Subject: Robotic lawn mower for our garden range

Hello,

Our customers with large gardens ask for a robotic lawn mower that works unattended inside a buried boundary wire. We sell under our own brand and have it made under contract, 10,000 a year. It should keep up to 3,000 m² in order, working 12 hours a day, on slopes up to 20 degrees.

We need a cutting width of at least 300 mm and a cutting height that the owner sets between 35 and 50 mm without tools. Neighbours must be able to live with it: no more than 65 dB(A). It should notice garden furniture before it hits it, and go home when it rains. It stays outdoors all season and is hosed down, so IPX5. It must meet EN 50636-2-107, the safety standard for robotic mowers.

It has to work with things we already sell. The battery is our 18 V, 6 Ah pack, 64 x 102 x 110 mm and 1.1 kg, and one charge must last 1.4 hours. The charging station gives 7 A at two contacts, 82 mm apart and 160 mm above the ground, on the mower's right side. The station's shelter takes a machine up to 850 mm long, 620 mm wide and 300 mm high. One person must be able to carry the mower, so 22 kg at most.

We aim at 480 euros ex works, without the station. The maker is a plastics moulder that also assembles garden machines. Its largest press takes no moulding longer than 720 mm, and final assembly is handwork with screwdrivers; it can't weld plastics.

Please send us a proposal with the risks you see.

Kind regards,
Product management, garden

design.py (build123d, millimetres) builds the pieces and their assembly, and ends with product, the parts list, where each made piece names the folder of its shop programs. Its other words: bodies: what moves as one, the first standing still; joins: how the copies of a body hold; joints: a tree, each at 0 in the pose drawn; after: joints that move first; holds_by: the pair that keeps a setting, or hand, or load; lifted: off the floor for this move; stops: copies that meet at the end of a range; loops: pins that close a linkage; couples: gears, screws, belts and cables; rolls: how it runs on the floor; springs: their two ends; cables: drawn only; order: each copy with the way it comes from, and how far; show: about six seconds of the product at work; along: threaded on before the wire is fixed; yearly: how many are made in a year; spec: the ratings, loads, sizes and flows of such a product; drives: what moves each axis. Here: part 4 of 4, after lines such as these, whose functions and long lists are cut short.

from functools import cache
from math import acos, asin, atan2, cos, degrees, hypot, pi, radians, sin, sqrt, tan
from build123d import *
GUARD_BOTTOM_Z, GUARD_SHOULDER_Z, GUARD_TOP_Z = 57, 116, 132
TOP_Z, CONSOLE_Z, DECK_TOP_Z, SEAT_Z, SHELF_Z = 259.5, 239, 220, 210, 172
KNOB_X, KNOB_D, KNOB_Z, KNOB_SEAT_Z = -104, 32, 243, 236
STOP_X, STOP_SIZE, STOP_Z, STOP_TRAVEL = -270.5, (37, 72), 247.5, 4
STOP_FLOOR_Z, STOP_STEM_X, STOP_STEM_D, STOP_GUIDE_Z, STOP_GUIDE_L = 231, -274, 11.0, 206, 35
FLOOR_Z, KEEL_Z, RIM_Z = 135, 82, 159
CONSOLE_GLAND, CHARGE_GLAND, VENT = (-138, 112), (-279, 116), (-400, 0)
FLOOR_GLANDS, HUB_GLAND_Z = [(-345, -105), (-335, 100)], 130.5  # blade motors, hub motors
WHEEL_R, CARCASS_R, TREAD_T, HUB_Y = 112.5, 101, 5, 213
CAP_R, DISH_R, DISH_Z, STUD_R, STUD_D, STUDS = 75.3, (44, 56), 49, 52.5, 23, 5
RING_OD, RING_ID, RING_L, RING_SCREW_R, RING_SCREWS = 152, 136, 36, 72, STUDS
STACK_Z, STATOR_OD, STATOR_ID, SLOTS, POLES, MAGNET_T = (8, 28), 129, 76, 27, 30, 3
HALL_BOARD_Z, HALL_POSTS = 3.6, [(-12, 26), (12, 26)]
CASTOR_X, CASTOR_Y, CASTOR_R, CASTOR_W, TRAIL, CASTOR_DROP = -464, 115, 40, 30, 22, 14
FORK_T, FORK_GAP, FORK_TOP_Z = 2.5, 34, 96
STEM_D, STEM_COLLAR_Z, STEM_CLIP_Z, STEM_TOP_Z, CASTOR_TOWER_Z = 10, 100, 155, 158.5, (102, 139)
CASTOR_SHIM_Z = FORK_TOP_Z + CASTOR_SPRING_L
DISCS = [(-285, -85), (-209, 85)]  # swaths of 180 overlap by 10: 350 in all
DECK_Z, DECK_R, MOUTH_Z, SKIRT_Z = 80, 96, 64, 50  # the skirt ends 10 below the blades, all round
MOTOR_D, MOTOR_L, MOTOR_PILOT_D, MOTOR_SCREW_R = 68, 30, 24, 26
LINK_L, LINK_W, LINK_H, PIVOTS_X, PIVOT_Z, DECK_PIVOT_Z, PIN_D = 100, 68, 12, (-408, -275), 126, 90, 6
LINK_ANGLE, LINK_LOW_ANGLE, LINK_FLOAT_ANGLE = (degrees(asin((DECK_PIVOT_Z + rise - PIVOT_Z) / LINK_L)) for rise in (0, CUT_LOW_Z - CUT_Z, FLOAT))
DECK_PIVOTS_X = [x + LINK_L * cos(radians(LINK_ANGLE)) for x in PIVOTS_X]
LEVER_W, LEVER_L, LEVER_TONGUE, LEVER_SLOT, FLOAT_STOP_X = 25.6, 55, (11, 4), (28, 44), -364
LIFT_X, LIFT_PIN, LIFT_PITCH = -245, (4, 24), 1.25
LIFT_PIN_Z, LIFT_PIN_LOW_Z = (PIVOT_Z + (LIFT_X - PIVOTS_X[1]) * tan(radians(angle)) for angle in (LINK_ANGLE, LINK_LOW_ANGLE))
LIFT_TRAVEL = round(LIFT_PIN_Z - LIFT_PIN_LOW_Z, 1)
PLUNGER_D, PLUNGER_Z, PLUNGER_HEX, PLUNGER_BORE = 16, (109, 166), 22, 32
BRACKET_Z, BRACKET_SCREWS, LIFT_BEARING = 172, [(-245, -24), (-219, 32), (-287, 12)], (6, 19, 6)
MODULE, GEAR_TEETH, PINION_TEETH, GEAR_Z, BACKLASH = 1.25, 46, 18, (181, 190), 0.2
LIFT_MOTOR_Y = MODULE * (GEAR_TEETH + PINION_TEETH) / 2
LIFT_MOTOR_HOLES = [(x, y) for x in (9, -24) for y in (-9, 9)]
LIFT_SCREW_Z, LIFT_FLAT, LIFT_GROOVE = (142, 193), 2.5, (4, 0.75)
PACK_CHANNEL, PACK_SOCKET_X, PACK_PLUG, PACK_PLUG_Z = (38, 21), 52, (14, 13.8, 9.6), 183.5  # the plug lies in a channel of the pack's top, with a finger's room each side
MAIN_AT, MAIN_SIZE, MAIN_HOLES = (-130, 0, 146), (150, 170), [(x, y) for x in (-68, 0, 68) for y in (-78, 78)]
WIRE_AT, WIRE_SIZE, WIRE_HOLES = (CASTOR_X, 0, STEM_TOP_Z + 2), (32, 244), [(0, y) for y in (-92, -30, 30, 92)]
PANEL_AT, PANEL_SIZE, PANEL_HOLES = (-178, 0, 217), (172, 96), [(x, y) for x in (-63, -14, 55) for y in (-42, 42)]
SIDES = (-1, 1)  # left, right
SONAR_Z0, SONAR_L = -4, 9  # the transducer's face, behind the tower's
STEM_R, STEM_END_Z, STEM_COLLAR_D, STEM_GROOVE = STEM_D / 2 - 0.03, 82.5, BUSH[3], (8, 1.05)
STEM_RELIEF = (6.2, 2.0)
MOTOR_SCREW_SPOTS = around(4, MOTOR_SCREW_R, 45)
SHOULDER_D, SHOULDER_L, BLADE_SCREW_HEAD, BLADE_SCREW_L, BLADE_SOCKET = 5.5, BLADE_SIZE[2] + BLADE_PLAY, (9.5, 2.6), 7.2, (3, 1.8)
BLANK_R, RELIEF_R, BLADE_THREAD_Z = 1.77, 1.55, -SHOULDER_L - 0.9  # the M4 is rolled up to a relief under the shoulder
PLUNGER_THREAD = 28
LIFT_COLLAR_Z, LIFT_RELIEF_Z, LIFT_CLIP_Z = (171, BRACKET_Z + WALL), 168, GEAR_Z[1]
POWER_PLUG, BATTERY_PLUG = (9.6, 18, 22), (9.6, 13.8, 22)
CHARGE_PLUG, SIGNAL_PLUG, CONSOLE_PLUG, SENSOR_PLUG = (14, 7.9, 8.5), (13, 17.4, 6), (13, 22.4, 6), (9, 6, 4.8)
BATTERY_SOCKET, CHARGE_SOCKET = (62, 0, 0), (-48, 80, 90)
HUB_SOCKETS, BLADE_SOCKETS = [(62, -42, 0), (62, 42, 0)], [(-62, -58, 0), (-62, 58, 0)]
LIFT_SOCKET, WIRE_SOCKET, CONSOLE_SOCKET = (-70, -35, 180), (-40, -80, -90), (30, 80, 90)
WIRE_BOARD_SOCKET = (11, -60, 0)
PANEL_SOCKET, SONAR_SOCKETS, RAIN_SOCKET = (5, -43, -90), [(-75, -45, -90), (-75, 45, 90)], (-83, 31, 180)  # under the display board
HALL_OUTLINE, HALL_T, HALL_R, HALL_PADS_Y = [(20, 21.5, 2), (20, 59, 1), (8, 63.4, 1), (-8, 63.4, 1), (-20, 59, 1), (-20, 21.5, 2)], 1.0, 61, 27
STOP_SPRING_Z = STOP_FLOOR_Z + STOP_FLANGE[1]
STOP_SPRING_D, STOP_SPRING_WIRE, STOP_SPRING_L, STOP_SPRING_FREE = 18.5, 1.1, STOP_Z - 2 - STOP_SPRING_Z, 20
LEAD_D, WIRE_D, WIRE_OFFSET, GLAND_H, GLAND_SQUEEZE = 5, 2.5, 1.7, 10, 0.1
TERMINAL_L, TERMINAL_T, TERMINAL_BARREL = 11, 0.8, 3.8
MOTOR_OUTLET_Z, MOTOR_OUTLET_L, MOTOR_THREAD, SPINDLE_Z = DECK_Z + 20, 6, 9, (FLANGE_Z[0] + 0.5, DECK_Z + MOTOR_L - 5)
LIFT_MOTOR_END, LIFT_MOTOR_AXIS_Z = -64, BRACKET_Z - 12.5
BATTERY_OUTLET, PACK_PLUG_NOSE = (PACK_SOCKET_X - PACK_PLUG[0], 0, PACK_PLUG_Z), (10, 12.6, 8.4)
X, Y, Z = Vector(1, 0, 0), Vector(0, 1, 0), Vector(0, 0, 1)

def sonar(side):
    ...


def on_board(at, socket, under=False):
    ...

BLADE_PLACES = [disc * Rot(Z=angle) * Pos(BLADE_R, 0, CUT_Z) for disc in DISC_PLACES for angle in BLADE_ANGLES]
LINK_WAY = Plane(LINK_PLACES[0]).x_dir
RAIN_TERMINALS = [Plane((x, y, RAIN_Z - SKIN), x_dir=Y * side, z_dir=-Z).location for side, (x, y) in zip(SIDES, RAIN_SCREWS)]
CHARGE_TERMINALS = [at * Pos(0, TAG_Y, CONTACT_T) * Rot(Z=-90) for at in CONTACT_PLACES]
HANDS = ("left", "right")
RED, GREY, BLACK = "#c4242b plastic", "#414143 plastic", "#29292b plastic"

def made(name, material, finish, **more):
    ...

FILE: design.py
def bought(names, what, **more):
    return {name: {"bought": what, **more} for name in names.split(", ")}


def thread(d, pitch, start, end, male=False):
    return {"male": male, "d": d, "pitch": pitch, "from": list(start), "to": list(end)}


def some(name, count, first=1):
    return [f"{name}-{k}" for k in range(first, first + count)]


def share(name, count, k):
    """The copies that belong to the k-th wheel, castor or disc, which has that many."""
    return some(name, count, k * count + 1)


def each(names, k):
    return [f"{name}-{k + 1}" for name in names.split(", ")]


def put(copies_put, way=None, travel=40, **more):
    return {"put": [copies_put] if isinstance(copies_put, str) else copies_put, **({"from": list(way), "travel": travel} if way else {}), **more}


def aside(name, steps, way, travel):
    """Steps that build a group aside, and then put it in."""
    return [{"group": name, "steps": steps}, put("@" + name, way, travel)]


def hub_steps(k):
    out, inner, outer = Y * SIDES[k], 2 * k + 1, 2 * k + 2
    one = lambda name: f"{name}-{k + 1}"
    bearing = lambda n: [f"Hub bearing inner-{n}", f"Hub bearing outer-{n}"]
    return aside(f"{HANDS[k]} hub motor", [
        put(one("Axle")), put(one("Slot liner"), Z, 15), put(one("Axle bung"), -out, 15), put(one("Axle key"), Z, 15), put(one("Stator carrier"), out, 45),
        put(one("Stator pin"), -Z, 10), put(each("Stator core, Stator winding", k), -out, 110), put(one("Hall board"), -out, 30), put(share("Hall board screw", 2, k), -out, 20),
        # Each bearing is pressed into its cover by its outer ring. The rotor rides on the axle for 55 before its magnets reach the stator
        *aside(f"{HANDS[k]} rotor", [
            put(one("Inner hub cover")), put(bearing(inner), out, 15), put(one("Hub seal"), -out, 15), put(f"Hub O-ring-{inner}", out, 10),
            *aside(f"{HANDS[k]} ring", [put(one("Rotor ring")), put(one("Rotor magnets"), out, 40)], out, 15), put(share("Inner hub screw", RING_SCREWS, k), -out, 20)], -out, 115),
        *aside(f"{HANDS[k]} outer cover", [put(one("Outer hub cover")), put(bearing(outer), -out, 15), put(f"Hub O-ring-{outer}", -out, 10)], out, 25),
        put(share("Outer hub screw", RING_SCREWS, k), out, 20)], out, 110)


def wheel_steps(k):
    out = Y * SIDES[k]
    return [*aside(f"{HANDS[k]} tyre", [put(f"Rim-{k + 1}"), put(f"{HANDS[k].title()} tyre-1", out, 70)], out, 75),
            put(f"Wheel cover-{k + 1}", out, 30), put(share("Wheel screw", STUDS, k), out, 25)]


def castor_steps(k):
    out = Y * SIDES[k]
    one = lambda name: f"{name}-{k + 1}"
    bearing = lambda n: [f"Castor bearing inner-{n}", f"Castor bearing outer-{n}"]
    return [put(one("Stem seal"), -Z, 25), put(f"Castor bush-{2 * k + 1}", -Z, 25), put(f"Castor bush-{2 * k + 2}", Z, 35),
            put(one("Castor shim"), -Z, 20), put(one("Castor spring"), -Z, 20),
            *aside(f"{HANDS[k]} castor", [
                put(one("Castor stem")), put(one("Stem magnet"), Z, 10), put(one("Castor fork"), -Z, 25), put(one("Stem nut"), -Z, 20),
                *aside(f"{HANDS[k]} castor wheel", [put(one("Castor wheel")), put(bearing(2 * k + 1), -Y, 15), put(one("Castor sleeve"), Y, 30), put(bearing(2 * k + 2), Y, 15),
                                                    put(f"Castor spacer-{2 * k + 1}", -Y, 10), put(f"Castor spacer-{2 * k + 2}", Y, 10)], -Z, 60),
                put(one("Castor bolt"), out, 60), put(one("Castor nut"), -out, 20)], -Z, 70),
            put(one("Stem clip"), X, 20)]


def disc_steps(k):
    return [put(f"Disc flange-{k + 1}", -Z, 20), put(f"Spindle washer-{k + 1}", -Z, 10), put(f"Spindle lock washer-{k + 1}", -Z, 10), put(f"Spindle screw-{k + 1}", -Z, 15),
            *aside(f"{HANDS[k]} disc", [put(f"Disc-{k + 1}"), put(share("Disc insert", 3, k), -Z, 12), put(share("Blade", 3, k), -Z, 10), put(share("Blade screw", 3, k), -Z, 15)], -Z, 25),
            put(share("Disc screw", 3, k), -Z, 15)]


def lead(corners, radius, body="frame"):
    """Points and directions along a way that turns each corner on that radius."""
    spots = [Vector(corner) for corner in corners]
    ways = [(b - a).normalized() for a, b in zip(spots, spots[1:])]
    stops = [(spots[0], ways[0])]
    for spot, before, after in zip(spots[1:], ways, ways[1:]):
        reach = radius * tan(radians(before.get_angle(after)) / 2)
        crown = spot + (after - before).normalized() * (hypot(radius, reach) - radius)
        stops += [(spot - before * reach, before), (crown, (before + after).normalized()), (spot + after * reach, after)]
    stops.append((spots[-1], ways[-1]))
    kept = [stop for k, stop in enumerate(stops) if k == 0 or (stop[0] - stops[k - 1][0]).length > 0.5]
    return [[body, [round(v, 2) for v in spot], [round(v, 3) for v in way]] for spot, way in kept]


def plug(at, socket, size, under=False):
    """Where a lead leaves its plug."""
    return (on_board(at, socket, under) * (Pos(Z=size[2]) if size[2] > size[0] else Pos(size[0] / 2, 0, size[2] / 2))).position


LEAD_R, LOOM_Z, SERVICE_LOOP_Z = 16.5, 188, 204  # bends of the 5 mm leads; the heights at which they cross the main board and the lid


def hub_lead(k):
    side, start = SIDES[k], plug(MAIN_AT, HUB_SOCKETS[k], POWER_PLUG)
    low, turn = WHEEL_R - 1.8, HUB_Y + 15
    return lead([start, (start.X, start.Y, LOOM_Z), (0, start.Y, LOOM_Z), (0, start.Y, HUB_GLAND_Z), (0, side * 104, HUB_GLAND_Z), (0, side * 132, WHEEL_R),
                 (0, side * 160, WHEEL_R), (0, side * 190, low), (0, side * turn, low), (0, side * turn, low + 31.2), (0, side * (turn - 15.6), low + 31.2)], 15.6)[:-2] + [
        ["frame", [0, side * (HUB_Y + HALL_BOARD_Z), WHEEL_R + HALL_PADS_Y + 1.4], [0, -side * 0.93, 0.37]]]


def blade_lead(k):
    side, start, (gx, gy), (mx, my) = SIDES[k], plug(MAIN_AT, BLADE_SOCKETS[k], POWER_PLUG), FLOOR_GLANDS[k], DISCS[k]
    outlet, bend_y = my + side * (MOTOR_D / 2 + MOTOR_OUTLET_L), side * 154
    inside = lead([start, (start.X, start.Y, LOOM_Z), (-255, side * 66, LOOM_Z), (-305, side * 66, 163), (gx, gy, 163), (gx, gy, FLOOR_Z - GLAND_H)], LEAD_R)
    loop = lead([(gx, gy, FLOOR_Z - GLAND_H), (gx, gy, MOTOR_OUTLET_Z), (gx, bend_y, MOTOR_OUTLET_Z), (mx, bend_y, MOTOR_OUTLET_Z), (mx, outlet, MOTOR_OUTLET_Z)], 20, "deck")
    return inside + loop[-5:]


def crimp(terminal):
    """Where a wire leaves its ring terminal."""
    return (terminal * Pos(TERMINAL_L, 0, TERMINAL_BARREL / 2)).position


def charge_lead(k):
    start, (gx, gy), end, off = crimp(CHARGE_TERMINALS[k]), CHARGE_GLAND, plug(MAIN_AT, CHARGE_SOCKET, CHARGE_PLUG), SIDES[k] * WIRE_OFFSET
    return lead([start, start - Y * 8, (start.X - SIDES[k] * 12, 160, 197), (gx + off, gy, 197), (gx + off, gy, end.Z + 3 + off), (end.X - off, gy - 1.2 * off, end.Z), (end.X - off, end.Y, end.Z)], 9)


def sonar_lead(k):
    start, back = plug(PANEL_AT, SONAR_SOCKETS[k], SENSOR_PLUG, True), lambda depth: (sonar(SIDES[k]) * Pos(Z=SONAR_Z0 - SONAR_L - depth)).position
    return lead([start, (start.X, SIDES[k] * 96, start.Z), back(22), back(0)], 9)


def rain_lead(k):
    """Both wires pass ahead of the stop button's spouts, and round them on the right."""
    start, end = crimp(RAIN_TERMINALS[k]), plug(PANEL_AT, RAIN_SOCKET, SENSOR_PLUG, True) + Y * SIDES[k]
    out = start + Y * SIDES[k] * 11.5
    ways = [(out.X, out.Y, end.Z), (-295, out.Y + 10, end.Z), (-295, end.Y, end.Z)], [(out.X, out.Y, end.Z), (-290, end.Y, end.Z)]
    return lead([start, out, *ways[k], end], 5)


def signal_leads():
    battery, lift = plug(MAIN_AT, BATTERY_SOCKET, BATTERY_PLUG), plug(MAIN_AT, LIFT_SOCKET, SIGNAL_PLUG)
    wire, nose = plug(MAIN_AT, WIRE_SOCKET, SIGNAL_PLUG), plug(WIRE_AT, WIRE_BOARD_SOCKET, SIGNAL_PLUG)
    main, panel, (gx, gy) = plug(MAIN_AT, CONSOLE_SOCKET, CONSOLE_PLUG), plug(PANEL_AT, PANEL_SOCKET, CONSOLE_PLUG, True), CONSOLE_GLAND
    motor = Vector(LIFT_X + LIFT_MOTOR_END, LIFT_MOTOR_Y, LIFT_MOTOR_AXIS_Z)
    return [
        # The battery's lead stays on the main board; its loop lets the plug be drawn off the pack and laid aside
        {"d": 5.5, "finish": "red rubber", "through": lead([BATTERY_OUTLET, (-14, 0, PACK_PLUG_Z), (-14, 0, 105), (-36, 28, 105), (-36, 28, LOOM_Z), (battery.X, 0, LOOM_Z), battery], 17.5)},
        {"d": 3.5, "finish": "grey rubber", "through": lead([motor, motor - X * 20, (motor.X - 20, lift.Y, lift.Z), lift], 13)},
        {"d": 4, "finish": "grey rubber", "through": lead([wire, (wire.X, -126, wire.Z), (-385, -126, wire.Z), (-420, nose.Y, nose.Z), nose], 15)},
        # 270 of the console's lead lie above the lid, so it is plugged in with the upper cover held 180 over its seat
        {"d": LEAD_D, "finish": "grey rubber", "through": lead([main, (main.X, gy, main.Z), (gx, gy, main.Z), (gx, gy, SERVICE_LOOP_Z), (gx, -86, SERVICE_LOOP_Z),
                                                               (panel.X, -86, panel.Z - 4), panel], LEAD_R)}]


MOTOR_RATING = "brushless blade motor 18 V 70 W, 2600 rpm, sealed, with Hall sensors"
LIFT_MOTOR_RATING = "worm gear motor JGY-370 18 V 5 W, 160 rpm, with encoder"
STATOR_RATING = f"wound stator {STATOR_OD} x {STACK_Z[1] - STACK_Z[0]}, {SLOTS} slots, of a frameless outer-rotor motor 18 V 60 W, 2 N m/A"
FLOAT_ANGLE = round(LINK_FLOAT_ANGLE - LINK_ANGLE, 2)
ENCODER_RATING = "rotary encoder EC11 with detents, push switch and split knurled shaft"

product = {
    "name": "Mission Mega robotic lawn mower",
    "yearly": 10000,
    "pieces": {
        **made("Tub", "PP-GF30", BLACK), **made("Lid", "PP-GF30", BLACK),
        **made("Hood", "ASA", "#f2f2f0 plastic"), **made("Guard", "PP", RED), **made("Upper cover", "ASA", GREY),
        **made("Left tower", "ASA", GREY), **made("Right tower", "ASA", GREY), **made("Left fin", "PA6-GF30", GREY), **made("Right fin", "PA6-GF30", GREY),
        **made("Handle", "PA6-GF30", GREY), **made("Rear bar", "PP", BLACK), **made("Battery hatch", "ASA", GREY), **made("Hatch gasket", "foam", "black rubber"),
        **made("Left tyre", "rubber EPDM", "#d42a2e plastic"), **made("Right tyre", "rubber EPDM", "#d42a2e plastic"), **made("Rim", "PP-GF30", "#d42a2e plastic"),
        **made("Wheel cover", "ASA", "#7b7b7d plastic"), **made("Axle", "stainless steel 303", "stainless steel"), **made("Stator carrier", "aluminium A380", "aluminium"),
        **made("Rotor ring", "mild steel S235", "zinc steel"), **made("Inner hub cover", "aluminium A380", "black paint"), **made("Outer hub cover", "aluminium A380", "black paint"),
        **made("Axle clamp", "aluminium A380", "aluminium"), **made("Axle saddle", "aluminium 6063-T6", "aluminium"), **made("Slot liner", "silicone", "black rubber"),
        **made("Castor stem", "stainless steel 303", "stainless steel", threads=[thread(8, 1.25, (0, 0, STEM_END_Z), (0, 0, FORK_TOP_Z - STEM_RELIEF[1]), True)]),
        **made("Castor fork", "galvanised steel DX51D", "black paint"), **made("Castor wheel", "PA6", BLACK), **made("Castor spring", "stainless steel 304", "stainless steel"),
        **made("Deck", "PP-GF30", BLACK), **made("Link", "PA6-GF30", BLACK), **made("Lift lever", "PA6-GF30", BLACK),
        **made("Link pin", "stainless steel 304", "stainless steel"),
        **made("Disc flange", "zinc", "zinc"), **made("Disc", "PA6-GF30", BLACK), **made("Blade", "stainless steel 420", "stainless steel"),
        **made("Blade screw", "stainless steel 304", "stainless steel", threads=[thread(4, 0.7, (0, 0, BLADE_THREAD_Z), (0, 0, -BLADE_SCREW_L), True)]),
        **made("Plunger", "brass C360", "brass", threads=[thread(8, LIFT_PITCH, (0, 0, PLUNGER_Z[1]), (0, 0, PLUNGER_Z[1] - PLUNGER_THREAD))]),
        **made("Lift screw", "stainless steel 303", "stainless steel", threads=[thread(8, LIFT_PITCH, (0, 0, LIFT_SCREW_Z[0]), (0, 0, LIFT_RELIEF_Z), True)]),
        **made("Bearing keeper", "galvanised steel DX51D", "zinc steel"),
        **made("Lift gear", "acetal (POM)", "white plastic"), **made("Lift pinion", "PA6", BLACK), **made("Lift bracket", "PA6-GF30", BLACK),
        **made("Contact holder", "ASA", RED), **made("Contact", "brass C260", "nickel"), **made("Battery pad", "foam", "black rubber"),
        **made("Main board", "FR4", "green plastic"), **made("Boundary board", "FR4", "green plastic"), **made("Display board", "FR4", "green plastic"), **made("Hall board", "FR4", "green plastic"),
        **made("Horn", "silicone", "black rubber"), **made("Window", "PC", "clear"), **made("Keypad", "silicone", GREY), **made("Knob", "ASA", GREY),
        **made("Stop button", "ASA", "#d42a2e plastic"), **made("Stop guide", "acetal (POM)", BLACK), **made("Stop spring", "stainless steel 304", "stainless steel"),
        **bought("Lid screw, Hood screw, Guard screw, Tie screw, Cover screw, Tower screw, Fin screw, Bar screw, Hatch screw, Bracket screw", "TAPPING 3.9x13", finish="stainless steel"),
        **bought("Handle screw", "TAPPING 3.9x19", finish="stainless steel"), **bought("Board screw, Panel screw, Keeper screw", "TAPPING 2.9x9.5"),
        **bought("Holder screw", "TAPPING 2.9x13", finish="stainless steel"), **bought("Stop screw", "TAPPING 5.5x13", finish="stainless steel"),
        **bought("Wheel screw", "ISO4762 M5x12", finish="stainless steel"), **bought("Clamp screw", "ISO4762 M5x35", finish="stainless steel"),
        **bought("Disc screw", "ISO7380 M4x8", finish="stainless steel"),
        **bought("Inner hub screw, Outer hub screw, Motor screw, Spindle screw", "ISO7380 M4x10", finish="stainless steel"),
        **bought("Hall board screw", "ISO7380 M3x6"), **bought("Lift motor screw", "ISO7380 M3x8"),
        **bought("Rain electrode", "ISO7380 M3x8", finish="stainless steel"), **bought("Terminal screw", "ISO7380 M3x8", finish="stainless steel"),
        **bought("Castor bolt", "ISO4762 M8x50", finish="stainless steel"), **bought("Stem nut, Castor nut", "ISO7040 M8", finish="stainless steel"),
        **bought("Electrode nut, Terminal nut", "ISO10511 M3", finish="stainless steel"),
        **bought("Stop washer", "large washer ISO 7093, 6.4 x 18 x 1.6", material="stainless steel", finish="stainless steel"),
        **bought("Spindle washer", "large washer ISO 7093, 4.3 x 12 x 1", material="stainless steel", finish="stainless steel"),
        **bought("Spindle lock washer", "wedge lock washer pair DIN 25201, 4.4 x 7.6 x 1.8", material="stainless steel", finish="stainless steel"),
        **bought("Charge terminal, Rain terminal", "crimp ring terminal for an M3 stud, 0.5 to 1.5 mm2, tinned", material="copper", finish="tin"),
        **bought("Clamp insert", "INSERT M5x8"), **bought("Disc insert", "INSERT M4x6"), **bought("Stem clip", "DIN6799 8"), **bought("Link clip", "DIN6799 5", finish="stainless steel"),
        **bought("Lift clip", "DIN6799 4"), **bought("Lift pin", "centre-grooved pin ISO 8742, 4 x 24", material="stainless steel", finish="stainless steel"),
        **bought("Stem magnet, Stop magnet", "MAGNET 6x3"), **bought("Hub O-ring", "ORING 133x1.5"), **bought("Stator pin", "ISO2338 3x6"),
        **bought("Lid gasket", "closed-cell EPDM sponge cord 6 x 5, 1.64 m, its ends bonded", material="foam", finish="grey rubber"),
        **bought("Castor shim", "shim ring DIN 988, 20 x 28 x 1", material="stainless steel", finish="stainless steel"),
        **bought("Hub bearing inner, Hub bearing outer", "ball bearing 6002-2RS, 15 x 32 x 9", material="steel", finish="steel"),
        **bought("Castor bearing inner, Castor bearing outer", "ball bearing 608-2RS, 8 x 22 x 7", material="steel", finish="steel"),
        **bought("Lift bearing inner, Lift bearing outer", "ball bearing 626-2RS, 6 x 19 x 6", material="steel", finish="steel"),
        **bought("Axle key", "parallel key DIN 6885 A 4 x 4 x 8", material="steel", finish="steel"),
        **bought("Hub seal", "radial shaft seal 15 x 26 x 5 with dust lip", material="rubber NBR", finish="black rubber"),
        **bought("Stem seal", "low-friction shaft seal 10 x 14 x 3 without garter spring", material="rubber NBR", finish="black rubber"),
        **bought("Knob seal", "shaft seal 6 x 10 x 2", material="rubber NBR", finish="black rubber"),
        **bought("Plunger seal", "steel-cased rod seal 16 x 22 x 4", material="rubber NBR", finish="black rubber"),
        **bought("Castor bush", "flanged sintered bronze bush 10 x 14 x 12", material="bronze", finish="bronze"),
        **bought("Castor sleeve", "spacer 8 x 12 x 16", material="stainless steel", finish="stainless steel"),
        **bought("Castor spacer", "spacer 8 x 12 x 2", material="stainless steel", finish="stainless steel"),
        **bought("Hub gland, Floor gland", "slit push-in cable grommet IP66 for a 22 mm hole and 5 mm cable", material="rubber EPDM", finish="black rubber"),
        **bought("Console gland", "slit push-in cable grommet IP66 for a 25 mm hole and 5 mm cable", material="rubber EPDM", finish="black rubber"),
        **bought("Charge gland", "slit push-in cable grommet IP66 for a 12 mm hole and two 2.5 mm wires", material="rubber EPDM", finish="black rubber"),
        **bought("Axle bung", "sealing cable grommet for a 9 mm bore and 5 mm cable", material="rubber EPDM", finish="black rubber"),
        **bought("Vent", "push-in membrane breather IP67 for a 12 mm hole", material="rubber EPDM", finish="black rubber"),
        **bought("Stator core", STATOR_RATING, material="steel", finish="steel", grams=860), **bought("Stator winding", STATOR_RATING, material="copper", finish="copper", grams=560),
        **bought("Rotor magnets", f"rotor magnet set, {POLES} poles NdFeB, of a frameless outer-rotor motor", material="steel", finish="nickel", grams=199),
        **bought("Blade motor", MOTOR_RATING, finish="aluminium", grams=560,
                 threads=[thread(4, 0.7, (x, y, DECK_Z), (x, y, DECK_Z + MOTOR_THREAD)) for x, y in MOTOR_SCREW_SPOTS]),
        **bought("Blade spindle", MOTOR_RATING, finish="stainless steel", grams=20, threads=[thread(4, 0.7, (0, 0, SPINDLE_Z[0]), (0, 0, SPINDLE_Z[0] + MOTOR_THREAD))]),
        **bought("Lift motor", LIFT_MOTOR_RATING, finish="zinc steel", grams=160, threads=[thread(3, 0.5, (x, y, BRACKET_Z), (x, y, BRACKET_Z - 6)) for x, y in LIFT_MOTOR_HOLES]),
        **bought("Lift motor shaft", LIFT_MOTOR_RATING, finish="steel", grams=10),
        **bought("Battery", "lithium-ion battery pack 18 V 6 Ah (20 V max) with protection board, thermistor and socket", finish=BLACK, grams=1100),
        **bought("Battery plug", "Mini-Fit Jr. plug, 6 poles of 13 A", finish="white plastic", grams=4),
        **bought("Transducer", "sealed ultrasonic transducer 40 kHz, 14 mm", finish="black paint", grams=4),
        **bought("Display", "LCD module 128 x 64, 3.3 V, with backlight", finish="#b9bdbd plastic", grams=25),
        **bought("Encoder", ENCODER_RATING, finish="zinc steel", grams=4), **bought("Encoder shaft", ENCODER_RATING, finish="aluminium", grams=2),
        **bought("Battery connector", "Mini-Fit Jr. socket and plug, 6 poles of 13 A", finish="white plastic", grams=6),
        **bought("Motor connector", "Mini-Fit Jr. socket and plug, 8 poles of 9 A", finish="white plastic", grams=8),
        **bought("Charge connector", "JST VH socket and plug, 2 poles of 10 A", finish="white plastic", grams=2),
        **bought("Signal connector", "JST XH socket and plug, 6 poles", finish="white plastic", grams=2),
        **bought("Console connector", "JST XH socket and plug, 8 poles", finish="white plastic", grams=2),
        **bought("Sensor connector", "JST PH socket and plug, 2 poles", finish="white plastic", grams=1),
    },
    "bodies": {
        "frame": ["Tub-1"],
        **{f"{hand} wheel": [f"{hand.title()} tyre-1", *each("Rim, Wheel cover, Rotor ring, Rotor magnets, Inner hub cover, Outer hub cover, Hub seal", k),
                             *share("Wheel screw", STUDS, k), *share("Inner hub screw", RING_SCREWS, k), *share("Outer hub screw", RING_SCREWS, k),
                             *share("Hub O-ring", 2, k), *share("Hub bearing outer", 2, k)] for k, hand in enumerate(HANDS)},
        **{f"{hand} castor": [*each("Castor stem, Castor fork, Stem nut, Stem clip, Stem magnet, Castor sleeve, Castor bolt, Castor nut", k),
                              *share("Castor spacer", 2, k), *share("Castor bearing inner", 2, k)] for k, hand in enumerate(HANDS)},
        **{f"{hand} castor wheel": [f"Castor wheel-{k + 1}", *share("Castor bearing outer", 2, k)] for k, hand in enumerate(HANDS)},
        "front link": ["Link-1"], "rear link": ["Link-2"], "lift lever": ["Lift lever-1"],
        "deck": ["Deck-1", *some("Blade motor", 2), *some("Motor screw", 8), *some("Link pin", 2, 3), *some("Link clip", 2, 3)],
        **{f"{hand} disc": [*each("Disc, Blade spindle, Disc flange, Spindle washer, Spindle lock washer, Spindle screw", k), *share("Disc screw", 3, k), *share("Disc insert", 3, k),
                            *share("Blade screw", 3, k)] for k, hand in enumerate(HANDS)},
        **{f"blade {k}": [f"Blade-{k}"] for k in range(1, 7)},
        "plunger": ["Plunger-1", "Lift pin-1"],
        "lift screw": ["Lift screw-1", "Lift gear-1", "Lift clip-1", "Lift bearing inner-1"],
        "lift pinion": ["Lift motor shaft-1", "Lift pinion-1"],
        "stop button": ["Stop button-1", *some("Stop magnet", 2), "Stop washer-1", "Stop screw-1"],
        "knob": ["Knob-1", "Encoder shaft-1"],
    },
    "joins": [
        *[join for k in (1, 2) for join in (
            [f"Stator carrier-{k}", f"Axle-{k}", "press"], [f"Stator core-{k}", f"Stator carrier-{k}", "press"],
            [f"Rotor magnets-{k}", f"Rotor ring-{k}", "glue"], [f"Hub seal-{k}", f"Inner hub cover-{k}", "press"],
            [f"Hub bearing outer-{2 * k - 1}", f"Inner hub cover-{k}", "press"], [f"Hub bearing outer-{2 * k}", f"Outer hub cover-{k}", "press"],
            [f"Stator pin-{k}", f"Stator carrier-{k}", "press"], [f"Battery pad-{k}", "Battery-1", "glue"],
            [f"Castor bearing outer-{2 * k - 1}", f"Castor wheel-{k}", "press"], [f"Castor bearing outer-{2 * k}", f"Castor wheel-{k}", "press"],
            [f"Stem magnet-{k}", f"Castor stem-{k}", "glue"], [f"Contact-{k}", "Contact holder-1", "overmould"],
            [f"Horn-{k}", f"{HANDS[k - 1].title()} tower-1", "snap"], [f"Transducer-{k}", f"Horn-{k}", "press"], [f"Stop magnet-{k}", "Stop button-1", "glue"],
            [f"Slot liner-{k}", f"Axle-{k}", "press"], [f"Axle bung-{k}", f"Axle-{k}", "press"])],
        # A castor's flanged bushes lie between its stem's collar and clip, so they can't work out; each grommet has a barb behind its wall
        *[[copy, "Tub-1", "press"] for copy in (*some("Castor bush", 4), *some("Stem seal", 2), *some("Hub gland", 2), *some("Floor gland", 2), "Plunger seal-1")],
        *[[copy, "Lid-1", "press"] for copy in ("Console gland-1", "Charge gland-1", "Vent-1", "Lid gasket-1")],
        # The inserts are melted into holes of their specified size, d + 1; their knurls stand beyond that and aren't drawn
        *[[copy, "Tub-1", "press"] for copy in some("Clamp insert", 8)],
        *[[copy, f"Disc-{k + 1}", "press"] for k in (0, 1) for copy in share("Disc insert", 3, k)],
        ["Lift pin-1", "Plunger-1", "press"], ["Lift pinion-1", "Lift motor shaft-1", "press"], ["Lift bearing outer-1", "Lift bracket-1", "press"],
        ["Knob-1", "Encoder shaft-1", "press"], ["Knob seal-1", "Upper cover-1", "press"], ["Window-1", "Upper cover-1", "glue"],
        ["Stop guide-1", "Upper cover-1", "press"], ["Battery plug-1", "Battery-1", "snap"],
        *[[copy, "Main board-1", "solder"] for copy in ("Battery connector-1", "Charge connector-1", *some("Motor connector", 4), *some("Signal connector", 2), "Console connector-1")],
        ["Signal connector-3", "Boundary board-1", "solder"],
        *[[copy, "Display board-1", "solder"] for copy in ("Display-1", "Encoder-1", "Console connector-2", *some("Sensor connector", 3))],
    ],
    "joints": [
        *[joint for side, hand, (x, y) in zip(SIDES, HANDS, DISCS) for joint in (
            {"name": f"{hand} drive", "type": "hinge", "on": "frame", "moves": f"{hand} wheel", "at": [0, side * (HUB_Y + RING_L / 2), WHEEL_R], "axis": [0, -1, 0]},
            # A castor follows 7 of uneven ground unnoticed; between 7 and 13 of drop (9.6 and 3 mT) its Hall switch says that the mower is lifted
            {"name": f"{hand} swivel", "type": "turn-slide", "on": "frame", "moves": f"{hand} castor", "at": [CASTOR_X, side * CASTOR_Y, CASTOR_TOWER_Z[0]], "axis": [0, 0, 1],
             "range": [-CASTOR_DROP, 0], "lifted": True},
            {"name": f"{hand} roller", "type": "hinge", "on": f"{hand} castor", "moves": f"{hand} castor wheel", "at": [CASTOR_X + TRAIL, side * CASTOR_Y, CASTOR_R], "axis": [0, -1, 0]})],
        {"name": "height", "type": "slide", "on": "frame", "moves": "plunger", "at": [LIFT_X, 0, FLOOR_Z], "axis": [0, 0, 1], "range": [-LIFT_TRAVEL, 0]},
        {"name": "lift screw", "type": "hinge", "on": "frame", "moves": "lift screw", "at": [LIFT_X, 0, GEAR_Z[0]], "axis": [0, 0, 1]},
        {"name": "lift pinion", "type": "hinge", "on": "frame", "moves": "lift pinion", "at": [LIFT_X, LIFT_MOTOR_Y, GEAR_Z[0]], "axis": [0, 0, 1]},
        {"name": "lift lever", "type": "hinge", "on": "frame", "moves": "lift lever", "at": [PIVOTS_X[1], 0, PIVOT_Z], "axis": [0, -1, 0]},
        # The rear link only lies on the lever's tongue, so the ground can push the deck up
        {"name": "float", "type": "hinge", "on": "lift lever", "moves": "rear link", "at": [PIVOTS_X[1], 0, PIVOT_Z], "axis": [0, -1, 0], "range": [0, FLOAT_ANGLE],
         "after": {"height": 0}, "holds_by": "load"},
        {"name": "front link", "type": "hinge", "on": "frame", "moves": "front link", "at": [PIVOTS_X[0], 0, PIVOT_Z], "axis": [0, -1, 0]},
        {"name": "deck", "type": "hinge", "on": "rear link", "moves": "deck", "at": [DECK_PIVOTS_X[1], 0, DECK_PIVOT_Z], "axis": [0, -1, 0]},
        *[{"name": f"{hand} cutter", "type": "hinge", "on": "deck", "moves": f"{hand} disc", "at": [x, y, DECK_Z], "axis": [0, 0, 1]} for hand, (x, y) in zip(HANDS, DISCS)],
        *[{"name": f"blade {k + 1}", "type": "hinge", "on": f"{HANDS[k // 3]} disc", "moves": f"blade {k + 1}", "at": list(at.position), "axis": [0, 0, 1], "holds_by": "load"}
          for k, at in enumerate(BLADE_PLACES)],
        {"name": "stop", "type": "slide", "on": "frame", "moves": "stop button", "at": [STOP_STEM_X, 0, STOP_FLOOR_Z], "axis": [0, 0, -1], "range": [0, STOP_TRAVEL]},
        {"name": "knob", "type": "hinge", "on": "frame", "moves": "knob", "at": [KNOB_X, 0, KNOB_Z], "axis": [0, 0, 1], "holds_by": ["Encoder-1", "Encoder shaft-1"]},
    ],

    "stops": [
        {"joint": "stop", "at": 0, "between": ["Stop washer-1", "Stop guide-1"]}, {"joint": "stop", "at": STOP_TRAVEL, "between": ["Stop button-1", "Upper cover-1"]},
        {"joint": "height", "at": -LIFT_TRAVEL, "between": ["Plunger-1", "Tub-1"]},
        {"joint": "float", "at": 0, "between": ["Link-2", "Lift lever-1"]}, {"joint": "float", "at": FLOAT_ANGLE, "between": ["Link-1", "Tub-1"]},
        *[stop for k, hand in enumerate(HANDS) for stop in (
            {"joint": f"{hand} swivel.slide", "at": 0, "between": [f"Castor stem-{k + 1}", f"Castor bush-{2 * k + 1}"]},
            {"joint": f"{hand} swivel.slide", "at": -CASTOR_DROP, "between": [f"Stem clip-{k + 1}", f"Castor bush-{2 * k + 2}"]})],
    ],
    "loops": [
        {"between": ["lift lever", "plunger"], "type": "slot", "along": list(LINK_WAY), "at": [LIFT_X, LEVER_W / 2 - 2, LIFT_PIN_Z], "axis": [0, 1, 0]},
        {"between": ["deck", "front link"], "at": [DECK_PIVOTS_X[0], 0, DECK_PIVOT_Z], "axis": [0, 1, 0]},
    ],
    "couples": [
        {"follows": "lift screw", "drive": "height", "ratio": -360 / LIFT_PITCH, "between": ["Lift screw-1", "Plunger-1"]},
        {"follows": "lift pinion", "drive": "lift screw", "ratio": -GEAR_TEETH / PINION_TEETH, "between": ["Lift pinion-1", "Lift gear-1"]},
    ],
    "springs": [{"copy": "Stop spring-1", "from": ["frame", [STOP_STEM_X, 0, STOP_SPRING_Z]], "to": ["stop button", [STOP_STEM_X, 0, STOP_SPRING_Z + STOP_SPRING_L]]},
                *[{"copy": f"Castor spring-{k + 1}", "from": [f"{hand} castor", [CASTOR_X, side * CASTOR_Y, FORK_TOP_Z]], "to": ["frame", [CASTOR_X, side * CASTOR_Y, CASTOR_SHIM_Z]]}
                  for k, (side, hand) in enumerate(zip(SIDES, HANDS))]],
    "rolls": {"along": [-1, 0, 0], "wheels": [wheel for k, hand in enumerate(HANDS) for wheel in ([f"{hand} drive", f"{hand.title()} tyre-1"], [f"{hand} roller", f"Castor wheel-{k + 1}"])]},
    "drives": [
        # Gearless: 2 N m/A, 2.75 A rated and 5 A peak; 260 deg/s is 0.5 m/s. The windings brake, also without power; there is no friction brake.
        *[{"joint": f"{hand} drive", "by": each("Stator core, Rotor magnets", k), "rated": 5.5, "peak": 10, "speed": 260} for k, hand in enumerate(HANDS)],
        # Direct: 0.056 N m/A, 4 A rated and 5 A peak; 2600 rpm takes 15.2 of the 18 V
        *[{"joint": f"{hand} cutter", "by": each("Blade motor, Blade spindle", k), "rated": 0.22, "peak": 0.28, "speed": 15600} for k, hand in enumerate(HANDS)],
        # 160 rpm through 18 : 46 to an M8 screw; the deck moves twice as far as the plunger
        {"joint": "height", "by": ["Lift motor-1", "Lift motor shaft-1"], "rated": 250, "peak": 500, "speed": 1.3},
    ],
    # Rails: VBAT, 18 V (20 at most), 22 A peak, from the battery by the red lead and the 25 A fuse. The contacts feed it 7 A through a 10 A fuse, a MOSFET that the controller
    #   opens when the pack is full, hot or cold, and an ideal diode, which keeps them dead off the station.
    #   VDRIVE, 10 A, and VBLADE, 12 A: VBAT behind a 50 A MOSFET and a 16 A relay each, precharged through 100 ohm and measured by the controller. One Hall switch under the stop
    #   button opens the MOSFETs, the other the relays; the controller (lift, tilt, lost wire) opens both. A dropped relay shorts its rail, and so the windings, through a brake resistor.
    #   +5V, 2 A, step-down converter: relays, gate buffers, display board. A push on the knob, or the station, switches it on, and the controller holds it; off, the pack gives 0.2 mA.
    #   +3V3, 0.8 A, from +5V: controller, inertial sensor, radio, and by a fuse the Hall and boundary boards.
    # Hub motors: a 7 A fuse and a six-MOSFET bridge each on VDRIVE, 5 A peak; a black lead with the phases (0.75 mm2) and five Hall wires, through grommet and axle to the Hall board.
    # Blade motors: a 7 A fuse and a six-MOSFET bridge each on VBLADE, 5 A peak; the same lead, through the floor, with a loop for the deck's travel.
    # Lift motor and its encoder: a 2 A fuse and an H-bridge on VBLADE, 1.5 A peak; grey lead. Boundary coils and the castors' lift switches: grey lead along the left wall.
    # Stop switches, keys, knob, display, transducers (85 V from a transformer each) and rain electrodes: on the display board; grey lead through the lid, with two stop channels
    #   and the power key on wires of their own.
    "cables": [
        *[{"d": LEAD_D, "finish": "black rubber", "through": way(k)} for way in (hub_lead, blade_lead) for k in (0, 1)],
        *[{"d": WIRE_D, "finish": colour, "through": charge_lead(k)} for k, colour in enumerate(("red rubber", "black rubber"))],
        *[{"d": 2.5, "finish": "black rubber", "through": sonar_lead(k)} for k in (0, 1)],
        *[{"d": 1.5, "finish": "blue rubber", "through": rain_lead(k)} for k in (0, 1)],
        *signal_leads(),
    ],
    "order": [
        put("Tub-1"), put(some("Clamp insert", 8), Z, 100), put(some("Axle saddle", 2), Z, 100),
        *castor_steps(0), *castor_steps(1),
        put("Plunger seal-1", Z, 30), put("Plunger-1", Z, 80), put("Lift screw-1", Z, 35),
        *aside("lift unit", [put("Lift bracket-1"), put(["Lift bearing inner-1", "Lift bearing outer-1"], Z, 15), put("Bearing keeper-1", Z, 15), put(some("Keeper screw", 2), Z, 20),
                             put(["Lift motor-1", "Lift motor shaft-1"], -Z, 30), put(some("Lift motor screw", 4), Z, 15), put("Lift pinion-1", Z, 20)], Z, 60),
        put(some("Bracket screw", 3), Z, 25), put("Lift gear-1", Z, 25), put("Lift clip-1", -X, 15),
        put("Lift lever-1", -Z, 40), put("Lift pin-1", Y, 40), put("Link-1", -Z, 60), put("Link-2", path=[list(LINK_WAY * 14), [0, 0, -60]]),
        put(some("Link pin", 2), Y, 90), put(some("Link clip", 2), -X, 15),
        *hub_steps(0), *hub_steps(1), put(some("Axle clamp", 2), Z, 70), put(some("Clamp screw", 8), Z, 70), put("Hub gland-1", -Y, 12), put("Hub gland-2", Y, 12),
        *aside("contacts", [put(some("Contact", 2)), put("Contact holder-1", Y, 45)], Y, 40), put(some("Holder screw", 2), -Y, 20),
        *aside("main board", [put("Main board-1"), put(["Battery connector-1", "Charge connector-1", *some("Motor connector", 4), *some("Signal connector", 2), "Console connector-1"], Z, 15)], Z, 60),
        *aside("boundary board", [put("Boundary board-1"), put("Signal connector-3", Z, 15)], Z, 30), put(some("Board screw", 10), Z, 30),
        *aside("deck", [put("Deck-1"), put(each("Blade motor, Blade spindle", 0), Z, 60), put(each("Blade motor, Blade spindle", 1), Z, 60), put(some("Motor screw", 8), -Z, 20)], -Z, 60),
        put("Link pin-3", Y, 90), put("Link pin-4", -Y, 90), put(some("Link clip", 2, 3), Z, 15), put(some("Floor gland", 2), -Z, 12),
        # All leads are plugged into the main board before the lid goes on; the console's plug and the ring terminals come up through it, and slit grommets close round them
        *aside("lid", [put("Lid-1"), put("Lid gasket-1", -Z, 15), put("Vent-1", Z, 15)], Z, 60), put(some("Lid screw", 14), Z, 25), put(["Console gland-1", "Charge gland-1"], Z, 15),
        put(some("Charge terminal", 2), Z, 25), put(some("Terminal screw", 2), Z, 25), put(some("Terminal nut", 2), -Z, 10),
        put("Handle-1", Z, 70), put(some("Handle screw", 4), -Z, 30), put("Rear bar-1", X, 70), put(some("Bar screw", 4), X, 35),
        *aside("upper cover", [
            put("Upper cover-1"), put("Window-1", Z, 15), put(some("Rain electrode", 2), Z, 20), put(some("Rain terminal", 2), -Z, 25), put(some("Electrode nut", 2), -Z, 25),
            put("Knob seal-1", Z, 15), put("Stop guide-1", Z, 40), put("Stop spring-1", Z, 20),
            *aside("stop button", [put("Stop button-1"), put(some("Stop magnet", 2), -Z, 15)], Z, 45), put("Stop washer-1", -Z, 20), put("Stop screw-1", -Z, 25), put("Keypad-1", -Z, 35),
            *aside("display board", [put("Display board-1"), put("Display-1", Z, 15), put(["Encoder-1", "Encoder shaft-1"], Z, 15),
                                     put(["Console connector-2", *some("Sensor connector", 3)], -Z, 15)], -Z, 45),
            put(some("Panel screw", 6), -Z, 25), put("Knob-1", Z, 15),
            *[step for k, (side, hand) in enumerate(zip(SIDES, HANDS)) for step in aside(f"{hand} tower", [
                put(f"{hand.title()} tower-1"),
                *aside(f"{hand} sonar", [put(f"Horn-{k + 1}"), put(f"Transducer-{k + 1}", -Plane(sonar(side)).z_dir, 15)], Plane(sonar(side)).z_dir, 25)], Z, 55)],
            put(some("Tower screw", 4), -Z, 25), put(["Left fin-1", "Right fin-1"], Z, 40), put(some("Fin screw", 4), -Z, 25)], Z, 80),
        put(some("Cover screw", 6), -Z, 160), put("Hood-1", Z, 130), put(some("Hood screw", 6), -Z, 45),
        put("Guard-1", path=[[0, 0, -3], [-480, 0, 0]]), put(some("Guard screw", 6), -Z, 25), put(some("Tie screw", 4), -Z, 90),
        *wheel_steps(0), *wheel_steps(1), *disc_steps(0), *disc_steps(1),
        *aside("battery", [put("Battery-1"), put(some("Battery pad", 2), Z, 15)], Z, 135), put("Battery plug-1", path=[[-12, 0, 0], [0, 0, 35]]),
        put("Hatch gasket-1", path=[[5, 0, 0], [0, 0, 30]]),
        put("Battery hatch-1", Z, 40), put(some("Hatch screw", 4), Z, 25),
    ],
    "show": [
        {"move": {"height": -LIFT_TRAVEL, "float": 0, "left cutter": 360, "right cutter": -360, "knob": 90}, "seconds": 1.2},
        {"move": {"roll": 250, "height": -LIFT_TRAVEL, "float": FLOAT_ANGLE, "left cutter": 1260, "right cutter": -1260}, "seconds": 1.2, "steady": True},
        {"move": {"roll": 500, "height": -LIFT_TRAVEL, "float": 0, "left cutter": 2160, "right cutter": -2160}, "seconds": 1.2, "steady": True},
        {"move": {"roll": 600, "height": 0, "float": 0, "left cutter": 2520, "right cutter": -2520}, "seconds": 1.2},
        {"move": {"roll": 480, "left swivel.turn": 180, "right swivel.turn": -180}, "seconds": 1},
        {"move": {"stop": STOP_TRAVEL}, "seconds": 0.4},
    ],
    "spec": {
        "size": [750, 550, 260], "grams": 19000, "volts": 18, "watts": 75, "run_hours": 1.4, "ip": 5,
        # Carried by the handle at twice its weight; a hand on a fin, and under an arm of the guard; a kerb at a castor
        "loads": [{"on": "Handle-1", "newtons": 370, "way": [1, 0, 0], "at": [150, 0, SHELF_Z]}, {"on": "Left fin-1", "newtons": 100, "way": [0, 0, -1], "at": [-10, -250, 247]},
                  {"on": "Guard-1", "newtons": 100, "way": [0, 0, 1], "at": [-250, -270, GUARD_BOTTOM_Z]},
                  {"on": "Castor wheel-1", "newtons": 200, "way": [1, 0, 0], "at": [CASTOR_X + TRAIL - CASTOR_R, -CASTOR_Y, CASTOR_R]}],
    },
}
